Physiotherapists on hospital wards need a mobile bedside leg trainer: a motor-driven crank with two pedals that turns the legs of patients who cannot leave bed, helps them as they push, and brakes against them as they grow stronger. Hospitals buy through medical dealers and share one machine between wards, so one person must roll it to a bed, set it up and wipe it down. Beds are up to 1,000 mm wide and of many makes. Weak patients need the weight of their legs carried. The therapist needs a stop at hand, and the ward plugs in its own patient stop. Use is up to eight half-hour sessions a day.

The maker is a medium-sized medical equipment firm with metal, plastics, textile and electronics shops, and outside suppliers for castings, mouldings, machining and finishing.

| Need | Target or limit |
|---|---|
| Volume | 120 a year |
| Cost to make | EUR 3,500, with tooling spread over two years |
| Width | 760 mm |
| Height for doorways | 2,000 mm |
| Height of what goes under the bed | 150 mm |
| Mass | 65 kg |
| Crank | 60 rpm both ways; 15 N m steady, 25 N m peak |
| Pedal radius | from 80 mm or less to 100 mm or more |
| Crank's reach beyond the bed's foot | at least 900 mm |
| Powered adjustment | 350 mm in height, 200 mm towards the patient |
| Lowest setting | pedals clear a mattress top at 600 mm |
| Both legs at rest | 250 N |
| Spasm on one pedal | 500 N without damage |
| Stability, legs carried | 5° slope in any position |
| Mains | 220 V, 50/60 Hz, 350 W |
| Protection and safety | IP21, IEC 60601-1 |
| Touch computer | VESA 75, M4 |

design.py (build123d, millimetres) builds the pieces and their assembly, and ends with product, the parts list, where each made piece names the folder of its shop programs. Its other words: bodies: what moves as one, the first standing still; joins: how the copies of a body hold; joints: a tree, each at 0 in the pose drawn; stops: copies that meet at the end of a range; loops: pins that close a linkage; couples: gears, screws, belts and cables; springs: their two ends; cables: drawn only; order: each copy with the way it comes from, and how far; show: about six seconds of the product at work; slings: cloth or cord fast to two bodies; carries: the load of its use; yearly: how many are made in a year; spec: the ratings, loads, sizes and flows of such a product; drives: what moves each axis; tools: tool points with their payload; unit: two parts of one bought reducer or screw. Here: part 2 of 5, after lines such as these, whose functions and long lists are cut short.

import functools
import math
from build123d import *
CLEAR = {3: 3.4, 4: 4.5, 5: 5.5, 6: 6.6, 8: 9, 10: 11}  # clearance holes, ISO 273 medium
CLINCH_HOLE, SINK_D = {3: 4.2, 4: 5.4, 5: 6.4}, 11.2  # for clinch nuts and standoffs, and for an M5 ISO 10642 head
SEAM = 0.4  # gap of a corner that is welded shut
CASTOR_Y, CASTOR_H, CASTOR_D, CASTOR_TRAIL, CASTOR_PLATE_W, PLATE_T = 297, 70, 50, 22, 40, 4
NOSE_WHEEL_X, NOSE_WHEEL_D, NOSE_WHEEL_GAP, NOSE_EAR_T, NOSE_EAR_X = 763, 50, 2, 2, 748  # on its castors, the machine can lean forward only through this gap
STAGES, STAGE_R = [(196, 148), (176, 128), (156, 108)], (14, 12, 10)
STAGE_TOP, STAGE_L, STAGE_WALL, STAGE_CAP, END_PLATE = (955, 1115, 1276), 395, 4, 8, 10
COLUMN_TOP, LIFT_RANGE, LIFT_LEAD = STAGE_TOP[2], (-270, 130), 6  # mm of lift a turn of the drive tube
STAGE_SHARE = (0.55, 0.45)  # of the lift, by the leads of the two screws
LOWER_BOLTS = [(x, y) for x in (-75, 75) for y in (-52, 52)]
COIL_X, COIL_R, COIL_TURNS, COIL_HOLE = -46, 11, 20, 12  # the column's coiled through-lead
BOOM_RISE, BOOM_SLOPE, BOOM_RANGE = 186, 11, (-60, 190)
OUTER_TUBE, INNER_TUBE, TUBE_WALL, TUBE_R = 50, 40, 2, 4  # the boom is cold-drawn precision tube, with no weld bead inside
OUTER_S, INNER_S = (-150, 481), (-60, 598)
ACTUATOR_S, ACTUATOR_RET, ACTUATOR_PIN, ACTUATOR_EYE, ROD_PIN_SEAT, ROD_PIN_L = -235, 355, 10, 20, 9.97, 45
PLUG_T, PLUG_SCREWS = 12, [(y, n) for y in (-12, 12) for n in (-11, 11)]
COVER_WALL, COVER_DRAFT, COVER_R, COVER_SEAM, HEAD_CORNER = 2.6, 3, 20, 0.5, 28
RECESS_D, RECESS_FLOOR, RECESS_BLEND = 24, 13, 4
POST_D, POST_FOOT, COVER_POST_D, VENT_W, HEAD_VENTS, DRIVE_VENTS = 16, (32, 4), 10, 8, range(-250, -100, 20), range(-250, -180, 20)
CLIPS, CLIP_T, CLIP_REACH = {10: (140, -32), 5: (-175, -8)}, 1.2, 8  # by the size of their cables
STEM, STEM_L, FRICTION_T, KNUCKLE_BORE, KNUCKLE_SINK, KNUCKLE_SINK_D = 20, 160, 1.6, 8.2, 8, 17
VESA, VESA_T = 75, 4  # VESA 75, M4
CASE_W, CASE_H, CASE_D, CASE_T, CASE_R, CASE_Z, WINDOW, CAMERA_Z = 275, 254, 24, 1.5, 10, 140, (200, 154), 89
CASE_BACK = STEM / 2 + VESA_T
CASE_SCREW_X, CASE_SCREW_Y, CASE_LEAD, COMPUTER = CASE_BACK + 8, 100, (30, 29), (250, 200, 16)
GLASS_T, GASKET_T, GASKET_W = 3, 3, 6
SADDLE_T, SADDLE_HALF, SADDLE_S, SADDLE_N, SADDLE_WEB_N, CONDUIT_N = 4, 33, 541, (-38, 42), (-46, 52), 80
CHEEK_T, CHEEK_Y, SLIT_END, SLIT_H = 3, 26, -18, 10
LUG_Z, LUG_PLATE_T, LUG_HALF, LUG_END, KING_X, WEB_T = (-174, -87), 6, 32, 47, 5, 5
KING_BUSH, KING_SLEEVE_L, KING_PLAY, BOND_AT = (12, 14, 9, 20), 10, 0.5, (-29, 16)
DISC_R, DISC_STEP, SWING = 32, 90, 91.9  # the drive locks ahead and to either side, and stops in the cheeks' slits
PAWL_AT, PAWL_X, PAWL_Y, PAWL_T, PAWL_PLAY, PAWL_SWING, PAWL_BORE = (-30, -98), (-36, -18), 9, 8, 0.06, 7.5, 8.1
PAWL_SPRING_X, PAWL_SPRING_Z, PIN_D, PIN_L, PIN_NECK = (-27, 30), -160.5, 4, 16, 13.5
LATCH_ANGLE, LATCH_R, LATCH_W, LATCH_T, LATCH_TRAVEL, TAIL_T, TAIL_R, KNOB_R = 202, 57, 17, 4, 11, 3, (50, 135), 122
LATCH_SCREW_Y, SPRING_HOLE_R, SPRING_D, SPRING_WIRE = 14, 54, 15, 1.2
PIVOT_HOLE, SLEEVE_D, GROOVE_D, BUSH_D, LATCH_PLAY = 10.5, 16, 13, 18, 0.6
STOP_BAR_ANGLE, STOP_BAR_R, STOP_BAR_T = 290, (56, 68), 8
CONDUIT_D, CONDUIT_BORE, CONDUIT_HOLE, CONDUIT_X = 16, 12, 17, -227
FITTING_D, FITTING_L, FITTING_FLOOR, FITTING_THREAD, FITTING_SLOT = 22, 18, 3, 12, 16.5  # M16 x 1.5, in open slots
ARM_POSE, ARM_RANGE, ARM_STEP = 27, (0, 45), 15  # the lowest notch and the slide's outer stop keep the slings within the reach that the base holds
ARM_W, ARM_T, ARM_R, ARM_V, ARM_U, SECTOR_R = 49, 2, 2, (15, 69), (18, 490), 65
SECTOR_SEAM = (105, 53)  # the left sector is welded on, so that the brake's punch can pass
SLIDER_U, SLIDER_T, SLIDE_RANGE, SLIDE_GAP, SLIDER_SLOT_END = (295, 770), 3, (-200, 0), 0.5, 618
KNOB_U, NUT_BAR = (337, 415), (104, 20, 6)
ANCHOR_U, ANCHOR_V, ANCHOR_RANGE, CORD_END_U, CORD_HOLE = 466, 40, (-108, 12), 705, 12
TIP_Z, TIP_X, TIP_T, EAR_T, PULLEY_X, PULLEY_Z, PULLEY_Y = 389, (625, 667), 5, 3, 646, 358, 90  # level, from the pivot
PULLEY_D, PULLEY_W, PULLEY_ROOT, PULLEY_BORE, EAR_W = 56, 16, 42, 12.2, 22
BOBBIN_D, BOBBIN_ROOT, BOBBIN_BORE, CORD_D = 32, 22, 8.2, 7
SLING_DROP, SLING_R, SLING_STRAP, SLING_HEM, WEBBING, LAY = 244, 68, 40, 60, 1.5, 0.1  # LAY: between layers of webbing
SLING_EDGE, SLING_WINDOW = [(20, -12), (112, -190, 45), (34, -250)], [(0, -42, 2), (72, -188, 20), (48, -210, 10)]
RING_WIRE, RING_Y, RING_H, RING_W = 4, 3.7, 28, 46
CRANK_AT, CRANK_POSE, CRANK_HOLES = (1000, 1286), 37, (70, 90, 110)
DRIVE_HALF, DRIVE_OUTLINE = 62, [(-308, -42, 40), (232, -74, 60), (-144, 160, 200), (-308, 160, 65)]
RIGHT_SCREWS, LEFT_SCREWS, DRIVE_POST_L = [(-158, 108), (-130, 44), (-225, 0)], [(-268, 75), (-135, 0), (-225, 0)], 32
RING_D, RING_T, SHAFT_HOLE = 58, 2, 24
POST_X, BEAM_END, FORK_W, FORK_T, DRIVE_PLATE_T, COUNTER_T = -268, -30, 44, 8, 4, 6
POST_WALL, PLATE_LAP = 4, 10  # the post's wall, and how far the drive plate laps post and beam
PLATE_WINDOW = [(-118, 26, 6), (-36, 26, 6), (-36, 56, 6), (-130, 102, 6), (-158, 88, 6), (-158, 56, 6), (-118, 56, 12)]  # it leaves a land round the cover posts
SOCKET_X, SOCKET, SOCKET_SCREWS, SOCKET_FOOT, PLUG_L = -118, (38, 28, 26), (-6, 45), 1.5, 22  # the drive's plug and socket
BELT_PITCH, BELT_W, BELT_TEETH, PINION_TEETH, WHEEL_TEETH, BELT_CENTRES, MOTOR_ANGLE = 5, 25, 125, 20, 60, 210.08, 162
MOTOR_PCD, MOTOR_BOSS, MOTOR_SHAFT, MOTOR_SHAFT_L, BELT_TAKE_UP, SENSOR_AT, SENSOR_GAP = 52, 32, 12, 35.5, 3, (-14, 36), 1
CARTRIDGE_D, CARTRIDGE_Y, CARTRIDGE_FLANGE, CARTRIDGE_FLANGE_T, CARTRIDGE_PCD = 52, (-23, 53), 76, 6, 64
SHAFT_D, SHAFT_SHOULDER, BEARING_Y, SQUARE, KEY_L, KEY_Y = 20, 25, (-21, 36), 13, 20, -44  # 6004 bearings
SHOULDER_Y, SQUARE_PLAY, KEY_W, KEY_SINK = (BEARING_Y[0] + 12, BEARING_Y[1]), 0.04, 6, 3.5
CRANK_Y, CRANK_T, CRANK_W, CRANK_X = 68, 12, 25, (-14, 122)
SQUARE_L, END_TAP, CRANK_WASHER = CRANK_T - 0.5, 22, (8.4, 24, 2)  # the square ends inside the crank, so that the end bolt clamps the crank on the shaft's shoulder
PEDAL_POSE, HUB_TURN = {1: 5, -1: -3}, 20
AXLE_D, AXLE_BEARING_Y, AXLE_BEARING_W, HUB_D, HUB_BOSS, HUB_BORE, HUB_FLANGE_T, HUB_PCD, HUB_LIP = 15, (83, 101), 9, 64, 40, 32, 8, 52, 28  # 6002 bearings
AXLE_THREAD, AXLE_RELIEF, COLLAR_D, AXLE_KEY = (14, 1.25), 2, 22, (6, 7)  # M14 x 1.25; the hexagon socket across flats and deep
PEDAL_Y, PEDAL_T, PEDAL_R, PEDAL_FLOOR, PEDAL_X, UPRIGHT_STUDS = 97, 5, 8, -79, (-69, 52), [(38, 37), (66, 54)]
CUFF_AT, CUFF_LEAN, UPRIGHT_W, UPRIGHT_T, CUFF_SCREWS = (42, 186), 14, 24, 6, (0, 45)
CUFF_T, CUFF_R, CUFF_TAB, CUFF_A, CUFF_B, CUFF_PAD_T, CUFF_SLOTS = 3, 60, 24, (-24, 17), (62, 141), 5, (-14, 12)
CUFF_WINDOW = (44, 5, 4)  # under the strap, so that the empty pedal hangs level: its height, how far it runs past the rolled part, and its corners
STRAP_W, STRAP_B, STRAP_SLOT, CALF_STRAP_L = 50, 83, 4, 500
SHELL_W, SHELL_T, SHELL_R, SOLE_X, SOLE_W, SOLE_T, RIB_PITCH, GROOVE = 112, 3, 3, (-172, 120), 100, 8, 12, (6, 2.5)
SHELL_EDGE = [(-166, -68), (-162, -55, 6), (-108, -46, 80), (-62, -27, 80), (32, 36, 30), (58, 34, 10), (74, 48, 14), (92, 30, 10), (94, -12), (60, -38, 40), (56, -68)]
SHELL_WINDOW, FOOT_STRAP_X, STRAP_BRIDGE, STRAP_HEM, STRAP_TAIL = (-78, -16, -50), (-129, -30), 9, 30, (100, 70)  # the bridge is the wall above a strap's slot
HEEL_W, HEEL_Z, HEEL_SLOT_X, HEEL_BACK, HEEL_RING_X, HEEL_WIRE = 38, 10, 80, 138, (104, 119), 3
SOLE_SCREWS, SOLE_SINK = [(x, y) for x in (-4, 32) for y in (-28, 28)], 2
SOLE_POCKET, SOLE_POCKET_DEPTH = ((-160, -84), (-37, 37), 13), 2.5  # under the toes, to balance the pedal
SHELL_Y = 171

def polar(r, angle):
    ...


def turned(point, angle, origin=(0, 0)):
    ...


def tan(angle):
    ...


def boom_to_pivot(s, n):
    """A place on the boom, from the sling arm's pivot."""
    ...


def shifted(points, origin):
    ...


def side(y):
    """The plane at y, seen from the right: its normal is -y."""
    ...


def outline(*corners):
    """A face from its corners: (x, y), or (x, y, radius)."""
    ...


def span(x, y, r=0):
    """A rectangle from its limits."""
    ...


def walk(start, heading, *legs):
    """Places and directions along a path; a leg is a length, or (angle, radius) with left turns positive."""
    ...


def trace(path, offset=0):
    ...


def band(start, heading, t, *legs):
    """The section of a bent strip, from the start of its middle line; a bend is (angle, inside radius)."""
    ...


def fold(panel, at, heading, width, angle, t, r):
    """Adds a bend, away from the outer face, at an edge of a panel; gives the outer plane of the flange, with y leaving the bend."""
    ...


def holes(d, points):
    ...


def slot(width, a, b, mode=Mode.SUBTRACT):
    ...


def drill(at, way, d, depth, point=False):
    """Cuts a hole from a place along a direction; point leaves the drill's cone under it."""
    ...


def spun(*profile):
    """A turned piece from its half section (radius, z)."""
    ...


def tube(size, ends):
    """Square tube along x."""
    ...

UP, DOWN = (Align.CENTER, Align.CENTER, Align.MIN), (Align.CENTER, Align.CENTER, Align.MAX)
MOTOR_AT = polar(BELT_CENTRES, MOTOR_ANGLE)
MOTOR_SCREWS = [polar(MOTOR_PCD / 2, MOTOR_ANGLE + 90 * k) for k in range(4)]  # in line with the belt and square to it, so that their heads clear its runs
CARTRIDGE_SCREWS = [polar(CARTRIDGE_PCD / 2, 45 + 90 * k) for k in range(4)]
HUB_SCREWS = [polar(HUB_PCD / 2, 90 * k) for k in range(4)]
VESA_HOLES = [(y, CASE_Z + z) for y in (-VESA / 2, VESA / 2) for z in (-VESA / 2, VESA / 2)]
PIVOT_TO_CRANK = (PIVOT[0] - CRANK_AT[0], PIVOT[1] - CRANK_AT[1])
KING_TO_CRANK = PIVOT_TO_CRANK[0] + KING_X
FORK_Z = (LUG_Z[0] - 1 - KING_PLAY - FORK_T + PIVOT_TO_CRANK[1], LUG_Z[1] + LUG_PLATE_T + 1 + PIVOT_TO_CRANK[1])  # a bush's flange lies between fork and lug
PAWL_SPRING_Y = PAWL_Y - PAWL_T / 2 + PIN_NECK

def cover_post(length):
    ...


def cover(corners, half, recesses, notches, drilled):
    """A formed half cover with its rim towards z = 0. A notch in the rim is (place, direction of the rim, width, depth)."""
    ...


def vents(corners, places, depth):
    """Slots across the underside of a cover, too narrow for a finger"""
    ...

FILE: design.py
def make_screen_plate():  # its lowest corner meets the swivel's stop screw
    half, low = VESA / 2 + 9, 1 - FRICTION_T
    with BuildPart() as plate:
        with BuildSketch():
            add(outline((-STEM, 10, 3), (0, 10), (0, low), (STEM, low), (STEM, 60, 20), (half, CASE_Z - half, 8), (half, CASE_Z + half, 8), (-half, CASE_Z + half, 8),
                        (-half, CASE_Z - half, 8), (-STEM, 60, 20)))
            holes(CLEAR[4], VESA_HOLES)
        extrude(amount=VESA_T)
    return plate.part


def make_screen_front():
    t, back = CASE_T, CASE_T + CASE_R
    with BuildPart() as front:
        with BuildSketch(side(0)):
            add(band((CASE_BACK, CASE_Z - (CASE_H - t) / 2), 0, t, CASE_D - back, (90, CASE_R), CASE_H - 2 * back, (90, CASE_R), CASE_D - back))
        extrude(amount=CASE_W / 2, both=True)
        with BuildSketch(Plane.YZ.offset(CASE_BACK + CASE_D)):
            with Locations((0, CASE_Z)):
                RectangleRounded(*WINDOW, 1)
            with Locations((0, CASE_Z + CAMERA_Z)):
                Circle(3.5)
        extrude(amount=-t, mode=Mode.SUBTRACT)
        for s in (1, -1):
            for y in (CASE_SCREW_Y, -CASE_SCREW_Y):
                drill((CASE_SCREW_X, y, CASE_Z + s * CASE_H / 2), (0, 0, -s), 3.2, t)
    return front.part


def make_screen_gasket():  # squeezed by a third between the front and the glass
    with BuildPart() as gasket:
        with BuildSketch():
            RectangleRounded(WINDOW[0] + 2 * GASKET_W + 1, WINDOW[1] + 2 * GASKET_W + 1, GASKET_W)
            RectangleRounded(WINDOW[0] + 1, WINDOW[1] + 1, 1.5, mode=Mode.SUBTRACT)
        extrude(amount=-GASKET_T)
    return gasket.part


def make_screen_back():
    t = CASE_T
    wide, high, deep = CASE_W / 2 - 2 * t, CASE_H / 2 - 3 * t, CASE_D - 3 * t - SEAM
    back = Plane((CASE_BACK, 0, CASE_Z), x_dir=(0, -1, 0), z_dir=(-1, 0, 0))
    with BuildPart() as tray:
        with BuildSketch(back):
            Rectangle(2 * wide, 2 * high)
            holes(CLEAR[4], shifted(VESA_HOLES, (0, -CASE_Z)))
            holes(12, [(-CASE_LEAD[0], CASE_LEAD[1] - CASE_Z)])  # grommet of the lead
        extrude(amount=-t)
        for s in (1, -1):
            tall = CASE_H / 2 - t - SEAM
            with BuildSketch(fold(back, (s * wide, 0), 90 - s * 90, 2 * high, 90, t, t)):  # the ends of the case
                add(outline((-tall, 0), (tall, 0), (tall, deep, CASE_R - SEAM), (-tall, deep, CASE_R - SEAM)))
            extrude(amount=-t)
            with BuildSketch(fold(back, (0, s * high), s * 90, 2 * wide, 90, t, t)):
                add(span((-wide, wide), (0, CASE_D - CASE_R - 3 * t)))
            extrude(amount=-t)
            for y in (CASE_SCREW_Y, -CASE_SCREW_Y):
                drill((CASE_SCREW_X, y, CASE_Z + s * (CASE_H / 2 - t)), (0, 0, -s), 2.2, t)
    return tray.part


# Bracket on the boom's end


def make_saddle():
    t = SADDLE_T
    half, middle, high = SADDLE_HALF - 2 * t, sum(SADDLE_N) / 2, (SADDLE_N[1] - SADDLE_N[0]) / 2
    web, (low, top), tab = Plane.YZ.offset(t), SADDLE_WEB_N, FITTING_D / 2 + 4
    with BuildPart() as saddle:
        with BuildSketch(web):
            add(span((-half, half), SADDLE_N))
            add(span((4 - half, half - 4), (low, top), 2))
            add(span((-tab, tab), (0, CONDUIT_N + FITTING_D / 2), 2))
            holes(CLEAR[6], PLUG_SCREWS)
            slot(FITTING_SLOT, (0, CONDUIT_N), (0, 2 * CONDUIT_N))
        extrude(amount=-t)
        for s in (1, -1):
            reach = INNER_S[1] - SADDLE_S - t
            with BuildSketch(fold(web, (s * half, middle), 90 - s * 90, 2 * high, 90, t, t)):
                add(outline((-high, 0), (high, 0), (high, reach, 12 if s > 0 else 3), (-high, reach, 3 if s > 0 else 12)))
            extrude(amount=-t)
    return saddle.part


def make_cheek():
    shelf, inside, half = LUG_Z[1] + LUG_PLATE_T, INNER_S[1] - SADDLE_T - 1, (LATCH_T + LATCH_PLAY) / 2
    with BuildPart() as plate:
        with BuildSketch():
            add(outline(boom_to_pivot(SADDLE_S + 3, -15), boom_to_pivot(inside, -15), (saddle_face(shelf) - SADDLE_T - 5, shelf), (SLIT_END, shelf), (SLIT_END, shelf + SLIT_H),
                        (42, shelf + SLIT_H, 18), (42, 40, 48), (-30, 40, 60), (-82, 4, 50)))
            holes(PIVOT_HOLE, [(0, 0)])
            with Locations(Location((0, 0, 0), LATCH_ANGLE)):
                add(span((LATCH_R, LATCH_R + LATCH_W + LATCH_TRAVEL), (-half, half)), mode=Mode.SUBTRACT)
        extrude(amount=CHEEK_T)
    return plate.part


def make_stop_bar():  # between the cheeks; a relief in each sector's rim ends on it
    with BuildPart() as bar:
        with BuildSketch():
            add(span(STOP_BAR_R, (-CHEEK_Y, CHEEK_Y)))
        extrude(amount=STOP_BAR_T / 2, both=True)
    return bar.part


def saddle_face(z):
    """The x of the saddle's front at a height, from the pivot."""
    x0, z0 = boom_to_pivot(INNER_S[1] + SADDLE_T, 0)
    return x0 + (z - z0) * tan(BOOM_SLOPE)


def lug(z, drilled):
    rear = saddle_face(z + LUG_PLATE_T)
    with BuildPart() as plate:
        with BuildSketch():
            add(outline((rear, -LUG_HALF, 2), (LUG_END, -LUG_HALF, LUG_HALF - 2), (LUG_END, LUG_HALF, LUG_HALF - 2), (rear, LUG_HALF, 2)))
            for place, d in drilled:
                holes(d, [place])
        extrude(amount=LUG_PLATE_T)
    return plate.part


def make_upper_lug():
    return lug(LUG_Z[1], [((KING_X, 0), 8), (BOND_AT, 5)])  # M8; M5 earth bond


PAWL_SLOT = (round(PAWL_AT[0] - (PAWL_AT[0] - PAWL_X[0]) / polar(1, PAWL_SWING)[0] - (PAWL_AT[1] - LUG_Z[0]) * tan(PAWL_SWING), 1), PAWL_X[1])


def lower_lug(stock):
    """The slot guides the pawl, and its ends stop it; stock is left in it for the broach."""
    with BuildPart() as plate:
        add(lug(LUG_Z[0], [((KING_X, 0), 8), ((PAWL_SPRING_X[1], PAWL_SPRING_Y), PIN_D)]))  # M8; the spring's pin
        with BuildSketch():
            add(span((PAWL_SLOT[0] + stock, PAWL_SLOT[1] - stock), (PAWL_Y - PAWL_T / 2 + stock, PAWL_Y + PAWL_T / 2 - stock)))
        extrude(amount=LUG_PLATE_T, mode=Mode.SUBTRACT)
    return plate.part


def make_lower_lug():
    return lower_lug(0)


def make_lug_web():
    low, high = LUG_Z[0] + LUG_PLATE_T, LUG_Z[1]
    with BuildPart() as web:
        with BuildSketch():
            add(outline((saddle_face(low), low), (LUG_END - 4, low), (LUG_END - 4, high), (saddle_face(high), high)))
            with Locations((KING_X, low), (KING_X, high)):  # room for the bolts' tips
                RectangleRounded(16, 7, 2, mode=Mode.SUBTRACT)
            holes(5, [PAWL_AT])  # M5
        extrude(amount=WEB_T)
    return web.part


def pawl(t):
    (back, front), top, low = PAWL_X, PAWL_AT[1] + 7.5, FORK_Z[0] - PIVOT_TO_CRANK[1]
    with BuildPart() as lever:
        with BuildSketch():
            add(outline((back - 1.5, top, 7), (back - 1, -108), (back, -114), (back, low + 4, 10), (-50, -200, 30), (-48, -229, 6), (-35, -229, 6), (-37, -204, 18), (front, low - 2, 3), (front, -140), (-23, top, 7)))
            holes(PAWL_BORE, [PAWL_AT])
            holes(PIN_D, [(PAWL_SPRING_X[0], PAWL_SPRING_Z)])
        extrude(amount=t)
    return lever.part


def make_pawl():  # pulled back, it leaves the notch of the lower fork and frees the drive's swivel
    return pawl(PAWL_T - PAWL_PLAY)


def make_pivot_sleeve():  # the latch spring hooks into its groove
    r, half, groove = SLEEVE_D / 2 - 0.025, CHEEK_Y, GROOVE_D / 2
    return spun((PIVOT_HOLE / 2, -half), (r - 0.5, -half), (r, 0.5 - half), (r, -1), (groove, -1), (groove, 1), (r, 1), (r, half - 0.5), (r - 0.5, half), (PIVOT_HOLE / 2, half))


def make_latch_bar():
    with BuildPart() as bar:
        with BuildSketch():
            add(span((LATCH_R, LATCH_R + LATCH_W), (-CHEEK_Y - CHEEK_T, CHEEK_Y + CHEEK_T), 1))
            holes(4, [(LATCH_R + LATCH_W / 2, s * LATCH_SCREW_Y) for s in (1, -1)])  # M4
        extrude(amount=LATCH_T / 2, both=True)
    return bar.part


def make_latch_tail():
    wide, (nose, end) = ARM_W / 2 - ARM_T - 1, TAIL_R
    ear, guide = SECTOR_R + 2, CHEEK_Y - 0.5  # the ears run between the cheeks
    half = [(nose, 6, 3), (LATCH_R, wide, 3), (ear, wide), (ear, guide), (ear + 13, guide, 3), (KNOB_R - 22, 11, 10), (end, 11, 8)]
    with BuildPart() as tail:
        with BuildSketch():
            add(outline(*[(x, -y, *rest) for x, y, *rest in half], *half[::-1]))
            holes(CLEAR[4], [(LATCH_R + LATCH_W / 2, s * LATCH_SCREW_Y) for s in (1, -1)])
            holes(3.5, [(SPRING_HOLE_R, 0)])
            holes(CLINCH_HOLE[5], [(KNOB_R, 0)])
        extrude(amount=TAIL_T)
    return tail.part


# Sling arm


def arm_web(width, top, ends, t, r):
    """The back of an arm channel with its two bends, along x."""
    with BuildPart() as web:
        with BuildSketch(Plane.YZ.offset(ends[0])):
            add(band(((t - width) / 2, top - t - r), 90, t, (-90, r), width - 2 * (t + r), (-90, r)))
        extrude(amount=ends[1] - ends[0])
    return web.part


def arm_flank():
    edge, root, notch, bar = ARM_V[1] - ARM_T - ARM_R, LATCH_ANGLE - ARM_POSE, (LATCH_T + LATCH_PLAY) / 2, STOP_BAR_T / 2
    low, high = (STOP_BAR_ANGLE - ARM_POSE - step for step in ARM_RANGE)
    with BuildSketch() as flank:
        Circle(SECTOR_R)
        add(outline(turned((SECTOR_R / 2, bar), low), turned((2 * SECTOR_R, bar), low), turned((2 * SECTOR_R, -bar), high), turned((SECTOR_R / 2, -bar), high)), mode=Mode.SUBTRACT)
        Circle(STOP_BAR_R[0] - 1)
        add(outline((ARM_U[0], ARM_V[0]), (ARM_U[1], ARM_V[0], 5), (ARM_U[1], edge), (ARM_U[0], edge)))
        fillet(flank.vertices().sort_by_distance((SECTOR_R, ARM_V[0]))[0], 45)
        for step in range(ARM_RANGE[0], ARM_RANGE[1] + 1, ARM_STEP):  # notches of the latch
            with Locations(Location((0, 0, 0), root - step)):
                add(span((LATCH_R - 0.5, SECTOR_R + 1), (-notch, notch)), mode=Mode.SUBTRACT)
        holes(BUSH_D, [(0, 0)])
        slot(CLEAR[8], (ANCHOR_U + ANCHOR_RANGE[0] + 0.5, ANCHOR_V), (ANCHOR_U + ANCHOR_RANGE[1] - 0.5, ANCHOR_V))
    return flank.sketch


def sector_field():
    far, (u, v) = 2 * SECTOR_R, SECTOR_SEAM
    return outline((-far, -far), (u, -far), (u, v, 20), (ARM_U[0], v), (ARM_U[0], far), (-far, far))


def make_sling_arm():
    with BuildPart() as arm:
        add(arm_web(ARM_W, ARM_V[1], ARM_U, ARM_T, ARM_R))
        with BuildSketch(side(ARM_T - ARM_W / 2)):
            add(arm_flank())
        with BuildSketch(side(ARM_W / 2)):
            add(arm_flank())
            add(sector_field(), mode=Mode.SUBTRACT)
        extrude(amount=ARM_T)
        for u in KNOB_U:
            drill((u, 0, ARM_V[1]), (0, 0, -1), CLEAR[8], ARM_T)
    return arm.part


def make_left_sector():
    with BuildPart() as sector:
        with BuildSketch():
            add(arm_flank())
            add(sector_field(), mode=Mode.INTERSECT)
        extrude(amount=ARM_T)
    return sector.part


SLIDER_W = ARM_W - 2 * (ARM_T + SLIDE_GAP)


def make_arm_slider():
    t, top = SLIDER_T, ARM_V[1] - ARM_T
    edge, low = top - 2 * t, ARM_V[0] + 1
    run, rise = polar(1, ARM_POSE)

    def level(v):  # where the tip plate's underside crosses v
        return (TIP_Z - v * run) / rise

    with BuildPart() as slider:
        add(arm_web(SLIDER_W, top, (SLIDER_U[0], level(top) - 1), t, t))
        with BuildSketch(side(t - SLIDER_W / 2), side(SLIDER_W / 2)):
            add(outline((SLIDER_U[0], low, 5), (SLIDER_U[1], low, 24), (SLIDER_U[1], (TIP_Z - SLIDER_U[1] * rise) / run), (level(edge), edge), (SLIDER_U[0], edge)))
            slot(CLEAR[8], (ANCHOR_U + ANCHOR_RANGE[0] - 2, ANCHOR_V), (SLIDER_SLOT_END, ANCHOR_V))
            holes(CORD_HOLE, [(CORD_END_U, ANCHOR_V)])
        extrude(amount=t)
        with BuildSketch(Plane.XY.offset(top)):  # its ends stop the slide at the knobs' studs
            slot(CLEAR[8], (KNOB_U[0] - SLIDE_RANGE[1] + 0.5, 0), (KNOB_U[1] - SLIDE_RANGE[0] - 0.5, 0), Mode.ADD)
        extrude(amount=-t, mode=Mode.SUBTRACT)
    return slider.part


def make_nut_bar():
    with BuildPart() as bar:
        with BuildSketch():
            RectangleRounded(*NUT_BAR[:2], 3)
            holes(8, [(s * (KNOB_U[1] - KNOB_U[0]) / 2, 0) for s in (1, -1)])  # M8
        extrude(amount=-NUT_BAR[2])
    return bar.part


EAR_Y = PULLEY_W / 2 + 0.5


def make_tip_plate():
    half = PULLEY_Y + EAR_Y + EAR_T + 2
    with BuildPart() as plate:
        with BuildSketch():
            add(span(shifted([TIP_X], (-PULLEY_X, -PULLEY_X))[0], (-half, half), 4))
        extrude(amount=TIP_T)
    return plate.part


def make_pulley_ear():
    r, high = EAR_W / 2, TIP_Z - PULLEY_Z
    with BuildPart() as ear:
        with BuildSketch():
            add(outline((-r, -r, r), (r, -r, r), (r, high), (-r, high)))
            holes(8.4, [(0, 0)])
        extrude(amount=EAR_T)
    return ear.part


def sheave(d, root, bore):
    with BuildPart() as wheel:
        Cylinder(d / 2, PULLEY_W)
        chamfer(wheel.edges().filter_by(GeomType.CIRCLE), 1)
        with BuildSketch(Plane.XZ):
            slot(CORD_D + 1, (root / 2 + (CORD_D + 1) / 2, 0), (d, 0), Mode.ADD)
        revolve(axis=Axis.Z, mode=Mode.SUBTRACT)
        Hole(bore / 2)
    return wheel.part


def make_cord_pulley():
    return sheave(PULLEY_D, PULLEY_ROOT, PULLEY_BORE)


def make_bobbin():
    return sheave(BOBBIN_D, BOBBIN_ROOT, BOBBIN_BORE)


def make_sling():
    """One piece of cloth: a cradle, and on each side two straps that meet in a hem round a ring. The hem's tail lies flat and is box-stitched."""
    t, close = WEBBING, 30
    hem, r = (RING_WIRE + t) / 2, SLING_R + t / 2
    centre = SLING_R + t - SLING_DROP
    reach = math.hypot(RING_Y, centre)
    lean = math.degrees(math.asin((r - hem) / reach) - math.atan2(RING_Y, -centre))
    leg = math.sqrt(reach**2 - (r - hem) ** 2)
    run, rise = polar(1, close)
    slant = (2 * hem * run - t - LAY) / rise
    start = turned((hem - t - LAY, -2 * hem * rise - slant * run - SLING_HEM), lean, (RING_Y, 0))
    fold_back = [SLING_HEM, (close, hem), slant, (-180 - close, hem), leg]
    line = Plane.YZ.location * Wire(trace(walk(start, 90 + lean, *fold_back, (-180 - 2 * lean, r), *fold_back[::-1]), t / 2))
    edge = [(SLING_STRAP / 2, 10), *SLING_EDGE]
    with BuildPart() as pattern:
        with BuildSketch(side(0)):
            add(outline(*edge, *[(-x, *rest) for x, *rest in edge[::-1]]))
            add(outline(*SLING_WINDOW, *[(-x, *rest) for x, *rest in SLING_WINDOW[:0:-1]]), mode=Mode.SUBTRACT)
        extrude(amount=2 * r, both=True)
    cloth = Shell.extrude(Pos(-SLING_DROP, 0, 0) * line, (2 * SLING_DROP, 0, 0))
    with BuildPart() as sling:
        add(Solid.thicken(Shell((cloth & pattern.part).faces()), -t))
    return sling.part


# Crank drive


def make_drive_post():  # extruded tube with square corners: the forks bear straight on its side walls
    with BuildPart() as post:
        with BuildSketch(Plane.YZ.offset(-INNER_TUBE / 2)):
            Rectangle(INNER_TUBE, INNER_TUBE)
            Rectangle(INNER_TUBE - 2 * POST_WALL, INNER_TUBE - 2 * POST_WALL, mode=Mode.SUBTRACT)
        extrude(amount=FORK_Z[1] + INNER_TUBE / 2)
    return post.part


def make_drive_beam():
    with BuildPart() as beam:
        add(tube(INNER_TUBE, (POST_X + INNER_TUBE / 2, BEAM_END)))
        for x in SOCKET_SCREWS:
            drill((SOCKET_X + x, 0, INNER_TUBE / 2), (0, 0, -1), 2.8, TUBE_WALL)  # for tapping screws
    return beam.part


def make_drive_cover_post():
    return cover_post(DRIVE_POST_L)


def make_upper_fork():  # its tongue holds the conduit's fitting
    r, tongue = FORK_W / 2, FITTING_D / 2 + 5
    half = [(KING_TO_CRANK - r, r, r - 2), (POST_X + INNER_TUBE / 2, r), (CONDUIT_X - 12, tongue), (CONDUIT_X + FITTING_D / 2, tongue, 2)]
    with BuildPart() as plate:
        with BuildSketch():
            add(outline(*[(x, -y, *rest) for x, y, *rest in half], *half[::-1]))
            holes(KING_BUSH[1], [(KING_TO_CRANK, 0)])
            slot(FITTING_SLOT, (CONDUIT_X, 0), (0, 0))
        extrude(amount=FORK_T)
    return plate.part


def lower_fork_blank():
    with BuildPart() as plate:
        with BuildSketch():
            Circle(DISC_R)
            add(span((0, POST_X - INNER_TUBE / 2 - KING_TO_CRANK), (-FORK_W / 2, FORK_W / 2)))
            holes(KING_BUSH[1], [(0, 0)])
        extrude(amount=FORK_T)
    return plate.part


def disc_notches():
    notch = span((-DISC_R - 6, PAWL_X[1] - KING_X + 3), (PAWL_Y - PAWL_T / 2, PAWL_Y + PAWL_T / 2), 2.75)
    return [notch.rotate(Axis.Z, k * DISC_STEP) for k in (-1, 0, 1)]


def make_lower_fork():
    with BuildPart() as plate:
        add(lower_fork_blank())
        extrude(disc_notches(), amount=FORK_T, dir=(0, 0, 1), mode=Mode.SUBTRACT)
    return plate.part


def make_drive_plate():
    rear, low, shift = POST_X + INNER_TUBE / 2 - PLATE_LAP, INNER_TUBE / 2 - PLATE_LAP, polar(BELT_TAKE_UP / 2, MOTOR_ANGLE)
    with BuildPart() as plate:
        with BuildSketch():
            add(outline((rear, -12, 5), (-216, -12, 10), (-204, low, 10), (-90, low, 40), (-20, -40, 30), (36, -40, 36), (36, 32, 30), (-152, 124, 15), (rear, 98, 10)))
            holes(CARTRIDGE_D + 0.2, [(0, 0)])
            for d, (x, z) in [(MOTOR_BOSS + 0.4, MOTOR_AT), *((CLEAR[5], p) for p in shifted(MOTOR_SCREWS, MOTOR_AT))]:  # the motor slides to tighten the belt
                slot(d, (x - shift[0], z - shift[1]), (x + shift[0], z + shift[1]))
            holes(8, [SENSOR_AT])  # M8 x 1
            add(outline(*PLATE_WINDOW), mode=Mode.SUBTRACT)
        extrude(amount=DRIVE_PLATE_T)
    return plate.part


def make_counter_plate():  # welded on a mandrel, in line with the drive plate
    r = CARTRIDGE_FLANGE / 2 + 2
    with BuildPart() as plate:
        with BuildSketch():
            add(outline((-115, -12, 4), (-70, -12, 40), (-25, -r, 30), (r, -r, r), (r, r, r), (-25, r, 30), (-70, 12, 40), (-115, 12, 4)))
            holes(CARTRIDGE_D + 0.2, [(0, 0)])
            holes(5, CARTRIDGE_SCREWS)  # M5
        extrude(amount=COUNTER_T)
    return plate.part

def make_cartridge():  # both 6004 seats are one bore, H7
    r, flange, (low, high), seat = CARTRIDGE_D / 2, CARTRIDGE_FLANGE / 2, CARTRIDGE_Y, INNER_TUBE / 2 + COUNTER_T
    groove = BEARING_Y[1] + 12
    with BuildPart() as cartridge:
        add(spun((18.5, low), (r - 1, low), (r, low + 1), (r, seat), (flange, seat), (flange, seat + CARTRIDGE_FLANGE_T), (r, seat + CARTRIDGE_FLANGE_T),
                 (r, high - 0.5), (r - 0.5, high), (21.5, high), (21, high - 0.5), (21, groove + 2), (22.25, groove + 2), (22.25, groove), (21, groove),
                 (21, BEARING_Y[0]), (18.5, BEARING_Y[0])))
        with Locations(*CARTRIDGE_SCREWS):
            Hole(CLEAR[5] / 2)
    return cartridge.part


def crankshaft_blank():
    r, shoulder, end = SHAFT_D / 2, SHAFT_SHOULDER / 2, CRANK_Y + SQUARE_L
    low, high = SHOULDER_Y
    return spun((0, -end), (r - 0.5, -end), (r, 0.5 - end), (r, low), (shoulder, low), (shoulder, high), (r, high), (r, end - 0.5), (r - 0.5, end), (0, end))


def make_crankshaft():  # its 6004 seats are k6
    with BuildPart() as shaft:
        add(crankshaft_blank())
        with BuildSketch(Plane.XY.offset(CRANK_Y), Plane.XY.offset(-CRANK_Y - SQUARE_L)):  # squares for the cranks
            Circle(SHAFT_SHOULDER / 2)
            Rectangle(SQUARE - SQUARE_PLAY, SQUARE - SQUARE_PLAY, mode=Mode.SUBTRACT)
        extrude(amount=SQUARE_L, mode=Mode.SUBTRACT)
        with BuildSketch(Plane.YZ.offset(SHAFT_D / 2 - KEY_SINK)):  # DIN 6885 keyway
            with Locations((0, KEY_Y)):
                SlotOverall(KEY_L, KEY_W, rotation=90)
        extrude(amount=KEY_W, mode=Mode.SUBTRACT)
        for s in (1, -1):
            drill((0, 0, s * (CRANK_Y + SQUARE_L)), (0, 0, -s), 8, END_TAP, point=True)  # M8
    return shaft.part


def make_crank():  # its end bolt, class 10.9, is tightened to 30 N m with thread-locking compound; then the screw in its heel takes up the square's play
    with BuildPart() as crank:
        with BuildSketch():
            add(span(CRANK_X, (-CRANK_W / 2, CRANK_W / 2)))
            Rectangle(SQUARE, SQUARE, mode=Mode.SUBTRACT)
            holes(AXLE_THREAD[0], [(x, 0) for x in CRANK_HOLES])  # M14 x 1.25
        extrude(amount=CRANK_T / 2, both=True)
        drill((CRANK_X[0], 0, 0), (1, 0, 0), 6, -CRANK_X[0])  # M6
        for x in CRANK_HOLES:
            drill((x, CRANK_W / 2, 0), (0, -1, 0), 6, CRANK_W / 2)  # M6
    return crank.part


DRIVE_NOTCHES = [((DRIVE_OUTLINE[0][0] + inset, z + FORK_T / 2), 90, FORK_T + 3, FORK_W / 2 + 1) for z, inset in zip(FORK_Z, (2, 5.5))] + vents(DRIVE_OUTLINE, DRIVE_VENTS, 22)
RIGHT_RECESSES = [(p, INNER_TUBE / 2 + DRIVE_PLATE_T + DRIVE_POST_L + COVER_WALL, RECESS_FLOOR) for p in RIGHT_SCREWS]
LEFT_RECESSES = [(p, INNER_TUBE / 2 + DRIVE_POST_L + COVER_WALL, RECESS_FLOOR) for p in LEFT_SCREWS]


def drive_holes(recesses):
    return [((0, 0), SHAFT_HOLE), *((place, CLEAR[5]) for place, *_ in recesses)]


def drive_cover(recesses):
    with BuildPart() as shell:
        add(cover(DRIVE_OUTLINE, DRIVE_HALF, recesses, DRIVE_NOTCHES, drive_holes(recesses)))
        drill((CONDUIT_X, DRIVE_OUTLINE[-1][1] + 1, 0), (0, -1, 0), CONDUIT_HOLE, 10)
    return shell.part


def make_right_drive_cover():
    return drive_cover(RIGHT_RECESSES)


def make_left_drive_cover():
    return mirror(drive_cover(LEFT_RECESSES), Plane.XY)


def make_shaft_ring():
    with BuildPart() as ring:
        Cylinder(RING_D / 2, RING_T, align=UP)
        Hole(SHAFT_D / 2 + 1)
    return ring.part


# Pedals


def pedal_axle_blank(relief=()):
    r, crest, collar, face = AXLE_D / 2, AXLE_THREAD[0] / 2, COLLAR_D / 2, CRANK_Y + CRANK_T
    seat, clip = AXLE_BEARING_Y[0], AXLE_BEARING_Y[1] + AXLE_BEARING_W
    return spun((0, CRANK_Y), (crest - 0.8, CRANK_Y), (crest, CRANK_Y + 0.8), *(relief or [(crest, face)]), (collar, face), (collar, seat - 1), (r + 2, seat - 1), (r + 2, seat), (r, seat),
                (r, clip), (7.15, clip), (7.15, clip + 1.1), (r, clip + 1.1), (r, clip + 2.5), (r - 0.5, clip + 3), (0, clip + 3))


def make_pedal_axle():  # screwed into the crank with 35 N m, so that its collar takes the bending
    crest, face, r = AXLE_THREAD[0] / 2, CRANK_Y + CRANK_T, AXLE_RELIEF / 2
    with BuildPart() as axle:
        add(pedal_axle_blank([(crest, face - 2 * r), (crest - r, face - 2 * r, r), (crest - r, face, r)]))
        drill((0, 0, CRANK_Y), (0, 0, 1), AXLE_KEY[0], AXLE_KEY[1] + 1, point=True)
        hexagon(AXLE_KEY[0], CRANK_Y, CRANK_Y + AXLE_KEY[1], Mode.SUBTRACT)
    return axle.part


def make_pedal_hub():  # a web keeps its two 6002 bearings apart
    boss, flange, bore, lip, face = HUB_BOSS / 2, HUB_D / 2, HUB_BORE / 2, HUB_LIP / 2, PEDAL_Y - HUB_FLANGE_T
    low, near, far, high = (y + k for y in AXLE_BEARING_Y for k in (0, AXLE_BEARING_W))
    with BuildPart() as hub:
        add(spun((bore + 0.5, low), (boss - 1, low), (boss, low + 1), (boss, face), (flange - 1, face), (flange, face + 1), (flange, PEDAL_Y), (boss, PEDAL_Y), (boss, high - 0.5),
                 (boss - 0.5, high), (bore + 0.5, high), (bore, high - 0.5), (bore, far), (lip, far), (lip, near), (bore, near), (bore, low + 0.5)))
        for x, y in HUB_SCREWS:
            drill((x, y, face), (0, 0, 1), 5, HUB_FLANGE_T)  # M5
    return hub.part


@functools.cache
def make_left_pedal_plate():
    t, (toe, heel) = PEDAL_T, PEDAL_X
    wall, low = side(PEDAL_Y), PEDAL_FLOOR + t + PEDAL_R
    with BuildPart() as plate:
        with BuildSketch(wall):
            add(outline((toe, low), (heel, low), (heel, -12, 70), (97, 48, 14), (82, 77, 24), (-16, 50, 110), (toe, -45, 60)))
            holes(HUB_BOSS + 0.2, [(0, 0)])
            holes(CLEAR[5], [turned(p, -HUB_TURN) for p in HUB_SCREWS])
            holes(CLEAR[6], UPRIGHT_STUDS)
        extrude(amount=-t)
        middle, start = (toe + heel) / 2, PEDAL_Y + t + PEDAL_R
        wide = SHELL_Y + SHELL_W / 2 - start
        with BuildSketch(fold(wall, (middle, low), -90, heel - toe, 90, t, PEDAL_R)):
            add(outline((toe - middle, 0), (heel - middle, 0), (heel - middle, wide, 8), (toe - middle, wide, 8)))
            holes(CLINCH_HOLE[5], [(middle - x, SHELL_Y + y - start) for x, y in SOLE_SCREWS])  # clinch nuts
        extrude(amount=-t)
    return plate.part


def make_right_pedal_plate():
    return mirror(make_left_pedal_plate(), Plane.XZ)


def on_cuff(a, b):
    return turned((a, b), CUFF_LEAN, CUFF_AT)


def make_upright():
    half, top = UPRIGHT_W / 2, STRAP_B - 3
    with BuildPart() as upright:
        with BuildSketch():
            add(outline((17, 38, 9), (44, 17, 9), (104, 46, 22), (*on_cuff(half, -65), 200), (*on_cuff(half, top), 6), (*on_cuff(-half, top), 6), (*on_cuff(-half, -70), 200), (53, 62, 10)))
            holes(6, UPRIGHT_STUDS)
            slot(CLEAR[5], on_cuff(0, CUFF_SCREWS[0] - 5), on_cuff(0, top - 10))
        extrude(amount=UPRIGHT_T)
    return upright.part


def cuff_window():  # it leaves two plain strips in the rolls, so that they roll true
    high, past, corner = CUFF_WINDOW
    with BuildPart() as window:
        with BuildSketch(Plane.XY.offset(STRAP_B + STRAP_W / 2)):
            add(band((CUFF_A[1] - past, CUFF_T / 2), 0, CUFF_T + 2, past, (90, CUFF_R - 1), past))
        extrude(amount=high / 2, both=True)
        fillet(window.edges().filter_by(Axis.Y).group_by(Axis.X)[0] + window.edges().filter_by(Axis.X).group_by(Axis.Y)[-1], corner)
    return window.part


def cuff_shape(t, r, y, edge, nuts):
    """A flat tongue at y with a band that wraps behind the calf, and a slot for the strap near each end."""
    wall, ends, middle, high = side(y), (STRAP_B - 0.5, STRAP_B + STRAP_W + 0.5), sum(CUFF_B) / 2, (CUFF_B[1] - CUFF_B[0]) / 2
    with BuildPart() as cuff:
        with BuildSketch(wall):
            add(outline(*edge, (CUFF_A[1], CUFF_B[0]), (CUFF_A[1], CUFF_B[1]), (edge[0][0], CUFF_B[1], 8)))
            slot(STRAP_SLOT, *[(CUFF_SLOTS[0], b) for b in ends])
            if nuts:
                holes(CLINCH_HOLE[5], [(0, b) for b in CUFF_SCREWS])
        extrude(amount=-t)
        with BuildSketch(fold(wall, (CUFF_A[1], middle), 0, 2 * high, 90, t, r)):
            add(outline((-high, 0), (high, 0), (high, CUFF_TAB, 8), (-high, CUFF_TAB, 8)))
            slot(STRAP_SLOT, *[(middle - b, CUFF_SLOTS[1]) for b in ends])
        extrude(amount=-t)
    return cuff.part


@functools.cache
def make_left_cuff():
    with BuildPart() as cuff:
        add(cuff_shape(CUFF_T, CUFF_R, 0, [(CUFF_A[0], 36, 120), (-11, -14, 10), (CUFF_A[1] - 2, -14, 10), (CUFF_A[1] - 2, CUFF_B[0], 2)], True))
        add(cuff_window(), mode=Mode.SUBTRACT)
    return cuff.part


def make_right_cuff():
    return mirror(make_left_cuff(), Plane.XZ)


@functools.cache
def make_left_cuff_pad():
    return cuff_shape(CUFF_PAD_T, CUFF_R - CUFF_PAD_T, CUFF_T, [(CUFF_A[0], 36, 120), (-14, -14, 13), (CUFF_A[1] - 2, -14, 13), (CUFF_A[1] - 2, CUFF_B[0])], False)


def make_right_cuff_pad():
    return mirror(make_left_cuff_pad(), Plane.XZ)


# The straps are loop webbing. Each runs through slots and is sewn at one place: round a wall of the shell, or to the cuff's pad. Its free end closes on it with a hook tab.
CREASE, TUCK, WALL_Y = WEBBING * 1.5, SHELL_T / 2 + LAY, (SHELL_W - SHELL_T) / 2  # a crease's middle radius, a fold's inner radius round the shell's wall, that wall's middle


def calf_strap(front, wide):
    """Round the outside of the cuff, in through both slots and round the shin, where its ends overlap. It closes on a calf of 400."""
    t, corner, sweep = WEBBING, 8, 24
    outer, inner, left, right = -LAY - t / 2, CUFF_T + CUFF_PAD_T + LAY + t / 2, (90, t), (-90, t)
    through, far, rear = inner - outer - 2 * CREASE, CUFF_T + CUFF_R + CUFF_SLOTS[1], CUFF_A[1] + CUFF_T + CUFF_R - inner
    turn, tip = corner + t / 2, wide - corner - t
    entry = [tip - inner - turn, (90, corner), CUFF_SLOTS[0] - front - turn - CREASE, right, through] if front < CUFF_SLOTS[0] else [tip - outer - CREASE]
    legs = [*entry, left, CUFF_A[1] - CUFF_SLOTS[0] - CREASE, (90, CUFF_T + CUFF_R + LAY), CUFF_SLOTS[1] - CREASE, left, through, right,
            wide - far - CREASE - sweep - t / 2, (90, sweep), rear - front + LAY + t / 2 - sweep - turn, (90, corner)]
    lap = CALF_STRAP_L - sum(math.radians(abs(leg[0])) * (leg[1] + t / 2) if isinstance(leg, tuple) else leg for leg in legs)
    with BuildPart() as strap:
        with BuildSketch():
            add(band((front, tip), -90, t, *legs, lap))
        extrude(amount=STRAP_W)
    return strap.part


def make_left_calf_strap():
    return calf_strap(CUFF_SLOTS[0], 128)


def make_right_calf_strap():  # the same strap, let out further
    return mirror(calf_strap(-58, 108), Plane.XZ)


def on_shell_edge(x):
    """The place on the upper edge of the shell's wall, and the edge's slope there."""
    (x0, z0, *_), (x1, z1, *_) = next(pair for pair in zip(SHELL_EDGE, SHELL_EDGE[1:]) if pair[1][0] > x)
    return x, z0 + (z1 - z0) * (x - x0) / (x1 - x0), math.degrees(math.atan2(z1 - z0, x1 - x0))


FOOT_STRAPS = [on_shell_edge(x) for x in FOOT_STRAP_X]


def make_foot_shell():
    t, r, floor = SHELL_T, SHELL_R, PEDAL_FLOOR + PEDAL_T
    toe, heel, low = SHELL_EDGE[0][0], SHELL_EDGE[-1][0], SHELL_EDGE[0][1]
    rear, front, top = SHELL_WINDOW
    with BuildPart() as shell:
        with BuildSketch(Plane.YZ.offset(toe)):
            add(band(((t - SHELL_W) / 2, low), -90, t, (90, r), SHELL_W - 2 * (t + r), (90, r)))
        extrude(amount=heel - toe)
        with BuildSketch(side(SHELL_W / 2), side(t - SHELL_W / 2)):
            add(outline(*SHELL_EDGE))
            add(outline((rear, low), (front, low), (front, top, 17), (rear, top, 17)), mode=Mode.SUBTRACT)
            for x, z, lean in FOOT_STRAPS:
                slot(STRAP_SLOT, *[turned((k * (STRAP_W + 1) / 2, -STRAP_BRIDGE - STRAP_SLOT / 2), lean, (x, z)) for k in (-1, 1)])
            slot(STRAP_SLOT + 1, *[(HEEL_SLOT_X, HEEL_Z + k * (HEEL_W + 1) / 2) for k in (-1, 1)])
        extrude(amount=t)
        with BuildSketch(Plane.XY.offset(floor)):
            for s in (1, -1):
                add(span((rear, front), (s * (SHELL_W / 2 - t - r - 2), s * SHELL_W / 2)))
        extrude(amount=low - floor, mode=Mode.SUBTRACT)
        for x, y in SOLE_SCREWS:
            drill((x, y, floor), (0, 0, 1), CLEAR[5], t)
    return shell.part


SOLE_GROOVES = [x for x in range(SOLE_X[0] + RIB_PITCH, SOLE_X[1] - RIB_PITCH // 2, RIB_PITCH)]


def sole_blank():
    half = SOLE_W / 2
    with BuildPart() as sole:
        with BuildSketch():
            add(outline((SOLE_X[0], -half, 30), (SOLE_X[1], -half, 42), (SOLE_X[1], half, 42), (SOLE_X[0], half, 30)))
        extrude(amount=-SOLE_T)
    return sole.part


def make_sole():  # it carries the forefoot, and its weight keeps the empty pedal level
    with BuildPart() as sole:
        add(sole_blank())
        with BuildSketch():
            with Locations(*[(x, 0) for x in SOLE_GROOVES]):
                Rectangle(GROOVE[0], SOLE_W)
        extrude(amount=-GROOVE[1], mode=Mode.SUBTRACT)
        with BuildSketch(Plane.XY.offset(-SOLE_T)):
            add(span(*SOLE_POCKET))
        extrude(amount=SOLE_POCKET_DEPTH, mode=Mode.SUBTRACT)
        with Locations(*SOLE_SCREWS):
            CounterSinkHole(CLEAR[5] / 2, SINK_D / 2 + SOLE_SINK, counter_sink_angle=90)
    return sole.part


def make_foot_strap():
    """Sewn round one wall, out through the other and back over the top."""
    t, lay, crease, tuck = WEBBING, WEBBING + LAY, (-90, WEBBING), (-180, TUCK)
    low, middle = 0.5 - STRAP_BRIDGE, 2 + t / 2  # the centre of the tucks, and the middle of the three layers
    leg, outer, inner = middle - low - CREASE, WALL_Y + TUCK + t / 2, WALL_Y - TUCK - t / 2
    with BuildPart() as strap:
        with BuildSketch(Plane.YZ):
            add(band((outer - CREASE - STRAP_TAIL[0] + STRAP_TAIL[1], middle + lay + t + 2 * TUCK), 180, t, STRAP_TAIL[1], (180, TUCK), STRAP_TAIL[0], crease, leg + lay, tuck, leg - lay, (90, t),
                     2 * (inner - CREASE), (90, t), leg - lay, tuck, leg, crease, STRAP_HEM))
        extrude(amount=STRAP_W / 2, both=True)
    return strap.part


HEEL_TUCK_X = HEEL_SLOT_X + STRAP_SLOT / 2 + 1


def make_heel_strap():
    """Through the outer wall and through the ring, and from both back round the heel."""
    t, corner = WEBBING, 12
    turn, outer, inner = corner + t / 2, WALL_Y + TUCK + t / 2, WALL_Y - TUCK - t / 2
    tail, legs = outer - turn - 1, [HEEL_BACK - t / 2 - turn - x for x in (HEEL_TUCK_X, HEEL_RING_X[1])]
    with BuildPart() as strap:
        with BuildSketch():
            add(band((HEEL_BACK - t / 2, 1), 90, t, tail, (90, corner), legs[0], (180, TUCK), legs[0] - t - LAY, (-90, corner), 2 * (inner - turn), (-90, corner),
                     legs[1] - t - LAY, (180, TUCK), legs[1], (90, corner), tail))
        extrude(amount=HEEL_W / 2, both=True)
    return strap.part


def make_ring_tab():
    """Wound twice through the inner wall and the ring, and sewn through."""
    t, run = WEBBING, HEEL_RING_X[0] - HEEL_TUCK_X
    with BuildPart() as tab:
        with BuildSketch():
            add(band((HEEL_TUCK_X + 2, TUCK + t / 2 - WALL_Y), 0, t, run - 2, (-180, TUCK), run, (-180, TUCK + (t + LAY) / 2), run, (-180, TUCK + t + LAY), run - 2))
        extrude(amount=HEEL_W / 2, both=True)
    return tab.part


# Standard parts

# Screws on the crankshaft, cranks, hubs, pulleys and motor, the shoulder screws, the king bolts and the screen's pivot and stop screws are set with medium threadlocker.
STANDARD = {
    "Sleeve screw": "ISO7380 M4x8", "Sleeve nut": "CLINCH M4", "Pad nut": "ISO4035 M8", "Foot bar screw": "ISO4762 M8x80", "Column bolt": "ISO4762 M8x16",
    "Nose wheel bolt": "ISO4017 M8x35", "Nose wheel nut": "ISO7040 M8", "Lock sensor nut": "ISO4035 M8x1",
    "Rod pin": f"ISO2338 {ACTUATOR_PIN}x{ROD_PIN_L}", "Actuator bolt": "ISO4762 M10x70", "Actuator nut": "ISO7040 M10", "Saddle screw": "ISO4762 M6x16",
    "Supply screw": "ISO7380 M4x6", "Board standoff": "STANDOFF M3x10", "Board screw": "ISO7380 M3x6", "Plate nut": "CLINCH M4", "Clip screw": "ISO7380 M4x8",
    "Resistor screw": "ISO7380 M4x8", "Cooler screw": "ISO7380 M4x8", "Earth screw": "ISO7380 M5x8", "Earth nut": "CLINCH M5", "Bond screw": "ISO7380 M5x8",
    "Head cover screw": "ISO7380 M5x10", "Handle screw": "ISO4762 M8x35", "Chain screw": "ISO7380 M4x10", "Chain foot screw": "TAPPING 3.5x6.5",
    "Tilt bolt": "ISO7380 M8x35", "Tilt nut": "ISO7040 M8", "Tilt washer": "ISO7089 M8", "Tilt stop screw": "ISO4026 M6x25",
    "Swivel bolt": "ISO4762 M8x40", "Swivel washer": "NYLON M8", "Swivel stop screw": "ISO4762 M4x8", "Computer screw": "ISO7380 M4x10", "Case screw": "TAPPING 2.9x6.5",
    "Upper king bolt": "ISO7380 M8x20", "Lower king bolt": "ISO4017 M8x20", "King washer": "ISO7089 M8", "Pawl screw": "ISO4762 M5x25", "Pawl washer": "ISO7089 M5", "Pawl nut": "ISO7040 M5",
    "Pivot bolt": "ISO4762 M10x75", "Pivot nut": "ISO7040 M10", "Latch screw": "ISO7380 M4x8", "Latch knob nut": "CLINCH M5",
    "Anchor rod": "ROD M8x120", "Pulley bolt": "ISO4017 M8x35", "Pulley nut": "ISO7040 M8",
    "Cartridge screw": "ISO4762 M5x12", "Motor screw": "ISO7380 M5x12", "Motor washer": "ISO7089 M5", "Sensor nut": "ISO4035 M8x1", "Drive cover screw": "ISO7380 M5x10",
    "Wheel set screw": "ISO4026 M6x12", "Pinion set screw": "ISO4026 M5x5", "Crank bolt": "ISO4017 M8x20", "Crank screw": "ISO4762 M6x10", "Socket screw": "TAPPING 3.5x6.5",
    "Hub screw": "ISO7380 M5x12", "Upright stud": "STUD M6x20", "Upright nut": "ISO7040 M6", "Cuff screw": "ISO7380 M5x14", "Cuff nut": "CLINCH M5", "Sole screw": "ISO10642 M5x16", "Sole nut": "CLINCH M5",
}
CAP_HEAD = {4: 7, 5: 8.5, 6: 10, 8: 13, 10: 16}  # ISO 4762
HEXAGON = {5: (8, 3.5, 4.7, 6.2), 6: (10, 4, 5.2, 7), 8: (13, 5.3, 6.8, 9.2), 10: (16, 6.4, 8.4, 11.4)}  # across flats, bolt head, nut, lock nut
WASHER = {5: (5.3, 10, 1), 8: (8.4, 16, 1.6), 10: (10.5, 20, 2)}  # ISO 7089
CLINCH_D = {4: 7.9, 5: 8.7}
LOCK_DISC, SCREEN_DISC = (10.2, 20, 0.8, 1), (8.2, 16, 0.9, 1.08)  # DIN 2093 B 20 and A 16: bore, outside, thickness, height as fitted


@functools.cache
def ring(bore, d, length):
    return spun((bore / 2, 0), (d / 2, 0), (d / 2, length), (bore / 2, length))


def hexagon(flats, low, high, mode=Mode.ADD):
    add(Solid.extrude(Face(Wire.make_polygon([(*polar(flats / math.sqrt(3), 60 * k), low) for k in range(6)])), (0, 0, high - low)), mode=mode)


def shank(d, length):
    """The half section of a screw's threaded end."""
    return [(0, -length), (0.4 * d, -length), (d / 2, 0.1 * d - length)]


@functools.cache
def standard_part(designation):
    norm, size = designation.split()
    d, length = (float(v) for v in (size.lstrip("M") + "x0").split("x")[:2])
    r = d / 2
    if norm in ("ISO7089", "NYLON"):
        return ring(*WASHER[d])
    with BuildPart() as piece:
        if norm == "ISO4762":
            add(spun(*shank(d, length), (r, 0), (CAP_HEAD[d] / 2, 0), (CAP_HEAD[d] / 2, 0.9 * d), (0.45 * CAP_HEAD[d], d), (0, d)))
            hexagon(0.8 * d, 0.45 * d, d, Mode.SUBTRACT)
        elif norm in ("ISO7380", "TAPPING"):
            head, high = d * (0.95 if d < 6 else 0.875), d * (0.55 if norm == "ISO7380" else 0.83)
            tip = shank(d, length) if norm == "ISO7380" else [(0, -length), (0.1 * d, -length), (r, 0.8 * d - length)]
            add(spun(*tip, (r, 0), (head, 0), (head, 0.15 * high), (0.75 * head, 0.8 * high, 0.6 * d), (0.42 * d, high), (0, high)))
            hexagon(0.6 * d, 0.3 * high, high, Mode.SUBTRACT)
        elif norm == "ISO10642":
            add(spun(*shank(d, length), (r, -0.62 * d), (1.12 * d, 0), (0, 0)))
            hexagon(0.6 * d, -0.44 * d, 0, Mode.SUBTRACT)
        elif norm in ("ISO4017", "ISO4026", "ROD"):
            add(spun(*shank(d, length), (r, 0), (0, 0)))
            if norm == "ISO4017":
                hexagon(HEXAGON[d][0], 0, HEXAGON[d][1])
            if norm == "ISO4026":
                hexagon(r, -0.6 * d, 0, Mode.SUBTRACT)
        elif norm in ("ISO7040", "ISO4035"):
            flats, _, nut, high = HEXAGON[d]
            hexagon(flats, 0, nut if norm == "ISO7040" else r)
            if norm == "ISO7040":
                add(spun((0, nut), (0.47 * flats, nut), (0.4 * flats, high), (0, high)))
            Hole(r)
        elif norm == "CLINCH":
            neck, body = CLINCH_HOLE[d] / 2, CLINCH_D[d] / 2
            add(spun((r, -0.9), (neck, -0.9), (neck, 0), (body, 0), (body, 2), (r, 2)))
        elif norm == "STANDOFF":
            add(ring(d, CLINCH_HOLE[d], length))
        else:  # stud or dowel pin
            Cylinder(r, length, align=UP)
            chamfer(piece.edges().filter_by(GeomType.CIRCLE).sort_by(Axis.Z)[-1 if norm == "STUD" else 0:], 0.1 * d)
    return piece.part


def standard(name):
    return standard_part(STANDARD[name])


def disc_spring(bore, d, t, high):
    return spun((bore / 2, high - t), (d / 2, 0), (d / 2, t), (bore / 2, high))


def flanged_bush(bore, d, length, flange):
    """The underside of its flange lies on z = 0."""
    return spun((bore / 2 + 0.02, 1 - length), (d / 2, 1 - length), (d / 2, 0), (flange / 2, 0), (flange / 2, 1), (bore / 2 + 0.02, 1))


def plain_nut(d, flats, high):
    with BuildPart() as nut:
        hexagon(flats, 0, high)
        Hole(d / 2)
    return nut.part


def p_clip(d):
    r = d / 2
    with BuildPart() as clip:
        with BuildSketch(side(0)):
            with Locations((0, r + CLIP_T)):
                Circle(r + CLIP_T)
            add(span((0, r + CLIP_REACH + 5), (0, 2 * CLIP_T)))
            holes(d, [(0, r + CLIP_T)])
        extrude(amount=5, both=True)
        drill((r + CLIP_REACH, 0, 0), (0, 0, 1), 4.4, 2 * CLIP_T)
    return clip.part


def circlip(inner, outer, t, shift, gap):
    with BuildPart() as clip:
        with BuildSketch():
            with Locations((0, max(shift, 0))):
                Circle(outer / 2)
            holes(inner, [(0, min(shift, 0))])
            add(span((-gap / 2, gap / 2), (-outer, 0)), mode=Mode.SUBTRACT)
        extrude(amount=t)
    return clip.part


def shoulder_screw(d, length, thread, head, high):  # ISO 7379
    r, root = thread / 2, 0.39 * thread
    with BuildPart() as screw:
        add(spun(*shank(thread, thread + 5), (r, -2.7), (root, -2.7), (root, 0), (d / 2, 0), (d / 2, length), (head / 2, length), (head / 2, length + high - 0.6),
                 (head / 2 - 0.6, length + high), (0, length + high)))
        hexagon(d / 2, length + 0.4 * high, length + high, Mode.SUBTRACT)
    return screw.part


def make_key():  # DIN 6885 A
    with BuildPart() as key:
        with BuildSketch():
            SlotOverall(KEY_L, KEY_W)
        extrude(amount=KEY_W)
    return key.part


# Bought units


def make_castor_head():
    return spun((0, -8.4), (8.5, -8.4), (8.5, -6.4), (6, -6.4), (6, -4), (18, -4), (18, 0, 2), (5, 0), (5, 14), (4, 15), (0, 15))


def make_castor_fork():
    top, axle = -4.2, CASTOR_D / 2 - CASTOR_H
    with BuildPart() as fork:
        with BuildSketch(Plane.XY.offset(top)):
            Circle(18)
            holes(12.2, [(0, 0)])
        extrude(amount=-2)
        with BuildSketch(side(13), side(-11)):
            add(outline((-12, top), (12, top), (CASTOR_TRAIL + 12, axle - 8, 7), (CASTOR_TRAIL - 5, axle - 8, 7)))
        extrude(amount=2)
        with Locations(Location((CASTOR_TRAIL, 0, axle), (90, 0, 0))):
            Cylinder(3, 30)
    return fork.part


def make_castor_wheel():
    r = CASTOR_D / 2
    return spun((3.1, -10.8), (7, -10.8), (7, -4.5), (r - 6.5, -4.5), (r - 6.5, -9), (r, -9, 3.5), (r, 9, 3.5), (r - 6.5, 9), (r - 6.5, 4.5), (7, 4.5), (7, 10.8), (3.1, 10.8))


def make_nose_wheel():
    r, bore, half, rim = NOSE_WHEEL_D / 2, PULLEY_BORE / 2, PULLEY_W / 2, 5
    return spun((bore, -half), (10, -half), (10, -2), (r - rim, -2), (r - rim, -half), (r, -half, 2), (r, half, 2), (r - rim, half), (r - rim, 2), (10, 2), (10, half), (bore, half))


def rubber_foot(d, high):
    return spun((0, -high), (0.42 * d, -high, 0.06 * d), (d / 2, 0), (d / 2 - 1, 0), (d / 2 - 1, -2), (0, -2))


def foot_stud(d, length):
    return spun((0, -2), (d / 2 - 1, -2), (d / 2 - 1, 0), (4, 0), (4, length - 0.8), (3.2, length), (0, length))


GLIDE_H, GLIDE_W = 20, 40


def stage(k):
    """A tube of the lifting column, from its lower end; its glides meet those of the next tube at the end of the stroke."""
    (long, wide), r, gap = STAGES[k], STAGE_R[k], (STAGES[0][0] - STAGES[1][0]) / 2 - STAGE_WALL
    with BuildPart() as piece:
        with BuildSketch():
            RectangleRounded(long, wide, r)
        extrude(amount=STAGE_L)
        if k < 2:  # wiper cap
            with BuildSketch(Plane.XY.offset(STAGE_L)):
                RectangleRounded(long + 2, wide + 2, r + 1)
            extrude(amount=-STAGE_CAP)
            fillet(piece.faces().sort_by(Axis.Z)[-1].edges(), 4)
        if k > 0:
            with BuildSketch():
                Rectangle(long + 2 * gap - 0.2, GLIDE_W)
                Rectangle(GLIDE_W, wide + 2 * gap - 0.2)
            extrude(amount=GLIDE_H)
        with BuildSketch():
            RectangleRounded(long - 2 * STAGE_WALL, wide - 2 * STAGE_WALL, r - STAGE_WALL)
        extrude(amount=STAGE_L - (STAGE_CAP if k < 2 else END_PLATE), mode=Mode.SUBTRACT)
        if k < 2:
            strips = STAGE_TOP[k + 1] - STAGE_TOP[k] + LIFT_RANGE[1] * STAGE_SHARE[k] + GLIDE_H
            with BuildSketch(Plane.XY.offset(strips)):
                Rectangle(long - 1, GLIDE_W)
                Rectangle(GLIDE_W, wide - 1)
            extrude(amount=STAGE_L - STAGE_CAP - strips)
            with BuildSketch():
                RectangleRounded(STAGES[k + 1][0] + 0.2, STAGES[k + 1][1] + 0.2, STAGE_R[k + 1])
            extrude(amount=STAGE_L, mode=Mode.SUBTRACT)
    return piece.part


def stage_rest(k):
    """How far above the lower end of a stage the next one stops."""
    return STAGE_TOP[k + 1] - STAGE_TOP[k] + LIFT_RANGE[0] * STAGE_SHARE[k]


def make_column_outer():
    with BuildPart() as outer:
        add(stage(0))
        with BuildSketch():
            RectangleRounded(*STAGES[0], STAGE_R[0])
            holes(8, LOWER_BOLTS)
            holes(COIL_HOLE, [(COIL_X, 0)])
        extrude(amount=END_PLATE)
        add(spun((0, 0), (22, 0), (22, stage_rest(0)), (8, stage_rest(0)), (8, STAGE_L - 30), (0, STAGE_L - 30)))  # standing screw
    return outer.part


def make_column_middle():
    with BuildPart() as middle:
        add(stage(1))
        Box(STAGES[1][0] - 1, 50, stage_rest(1), align=UP)  # yoke
        Cylinder(15, STAGE_L - 40, align=UP)  # hollow screw
        Hole(8.1)
        drill((COIL_X, 0, 0), (0, 0, 1), 2 * COIL_R + 8, stage_rest(1))
    return middle.part
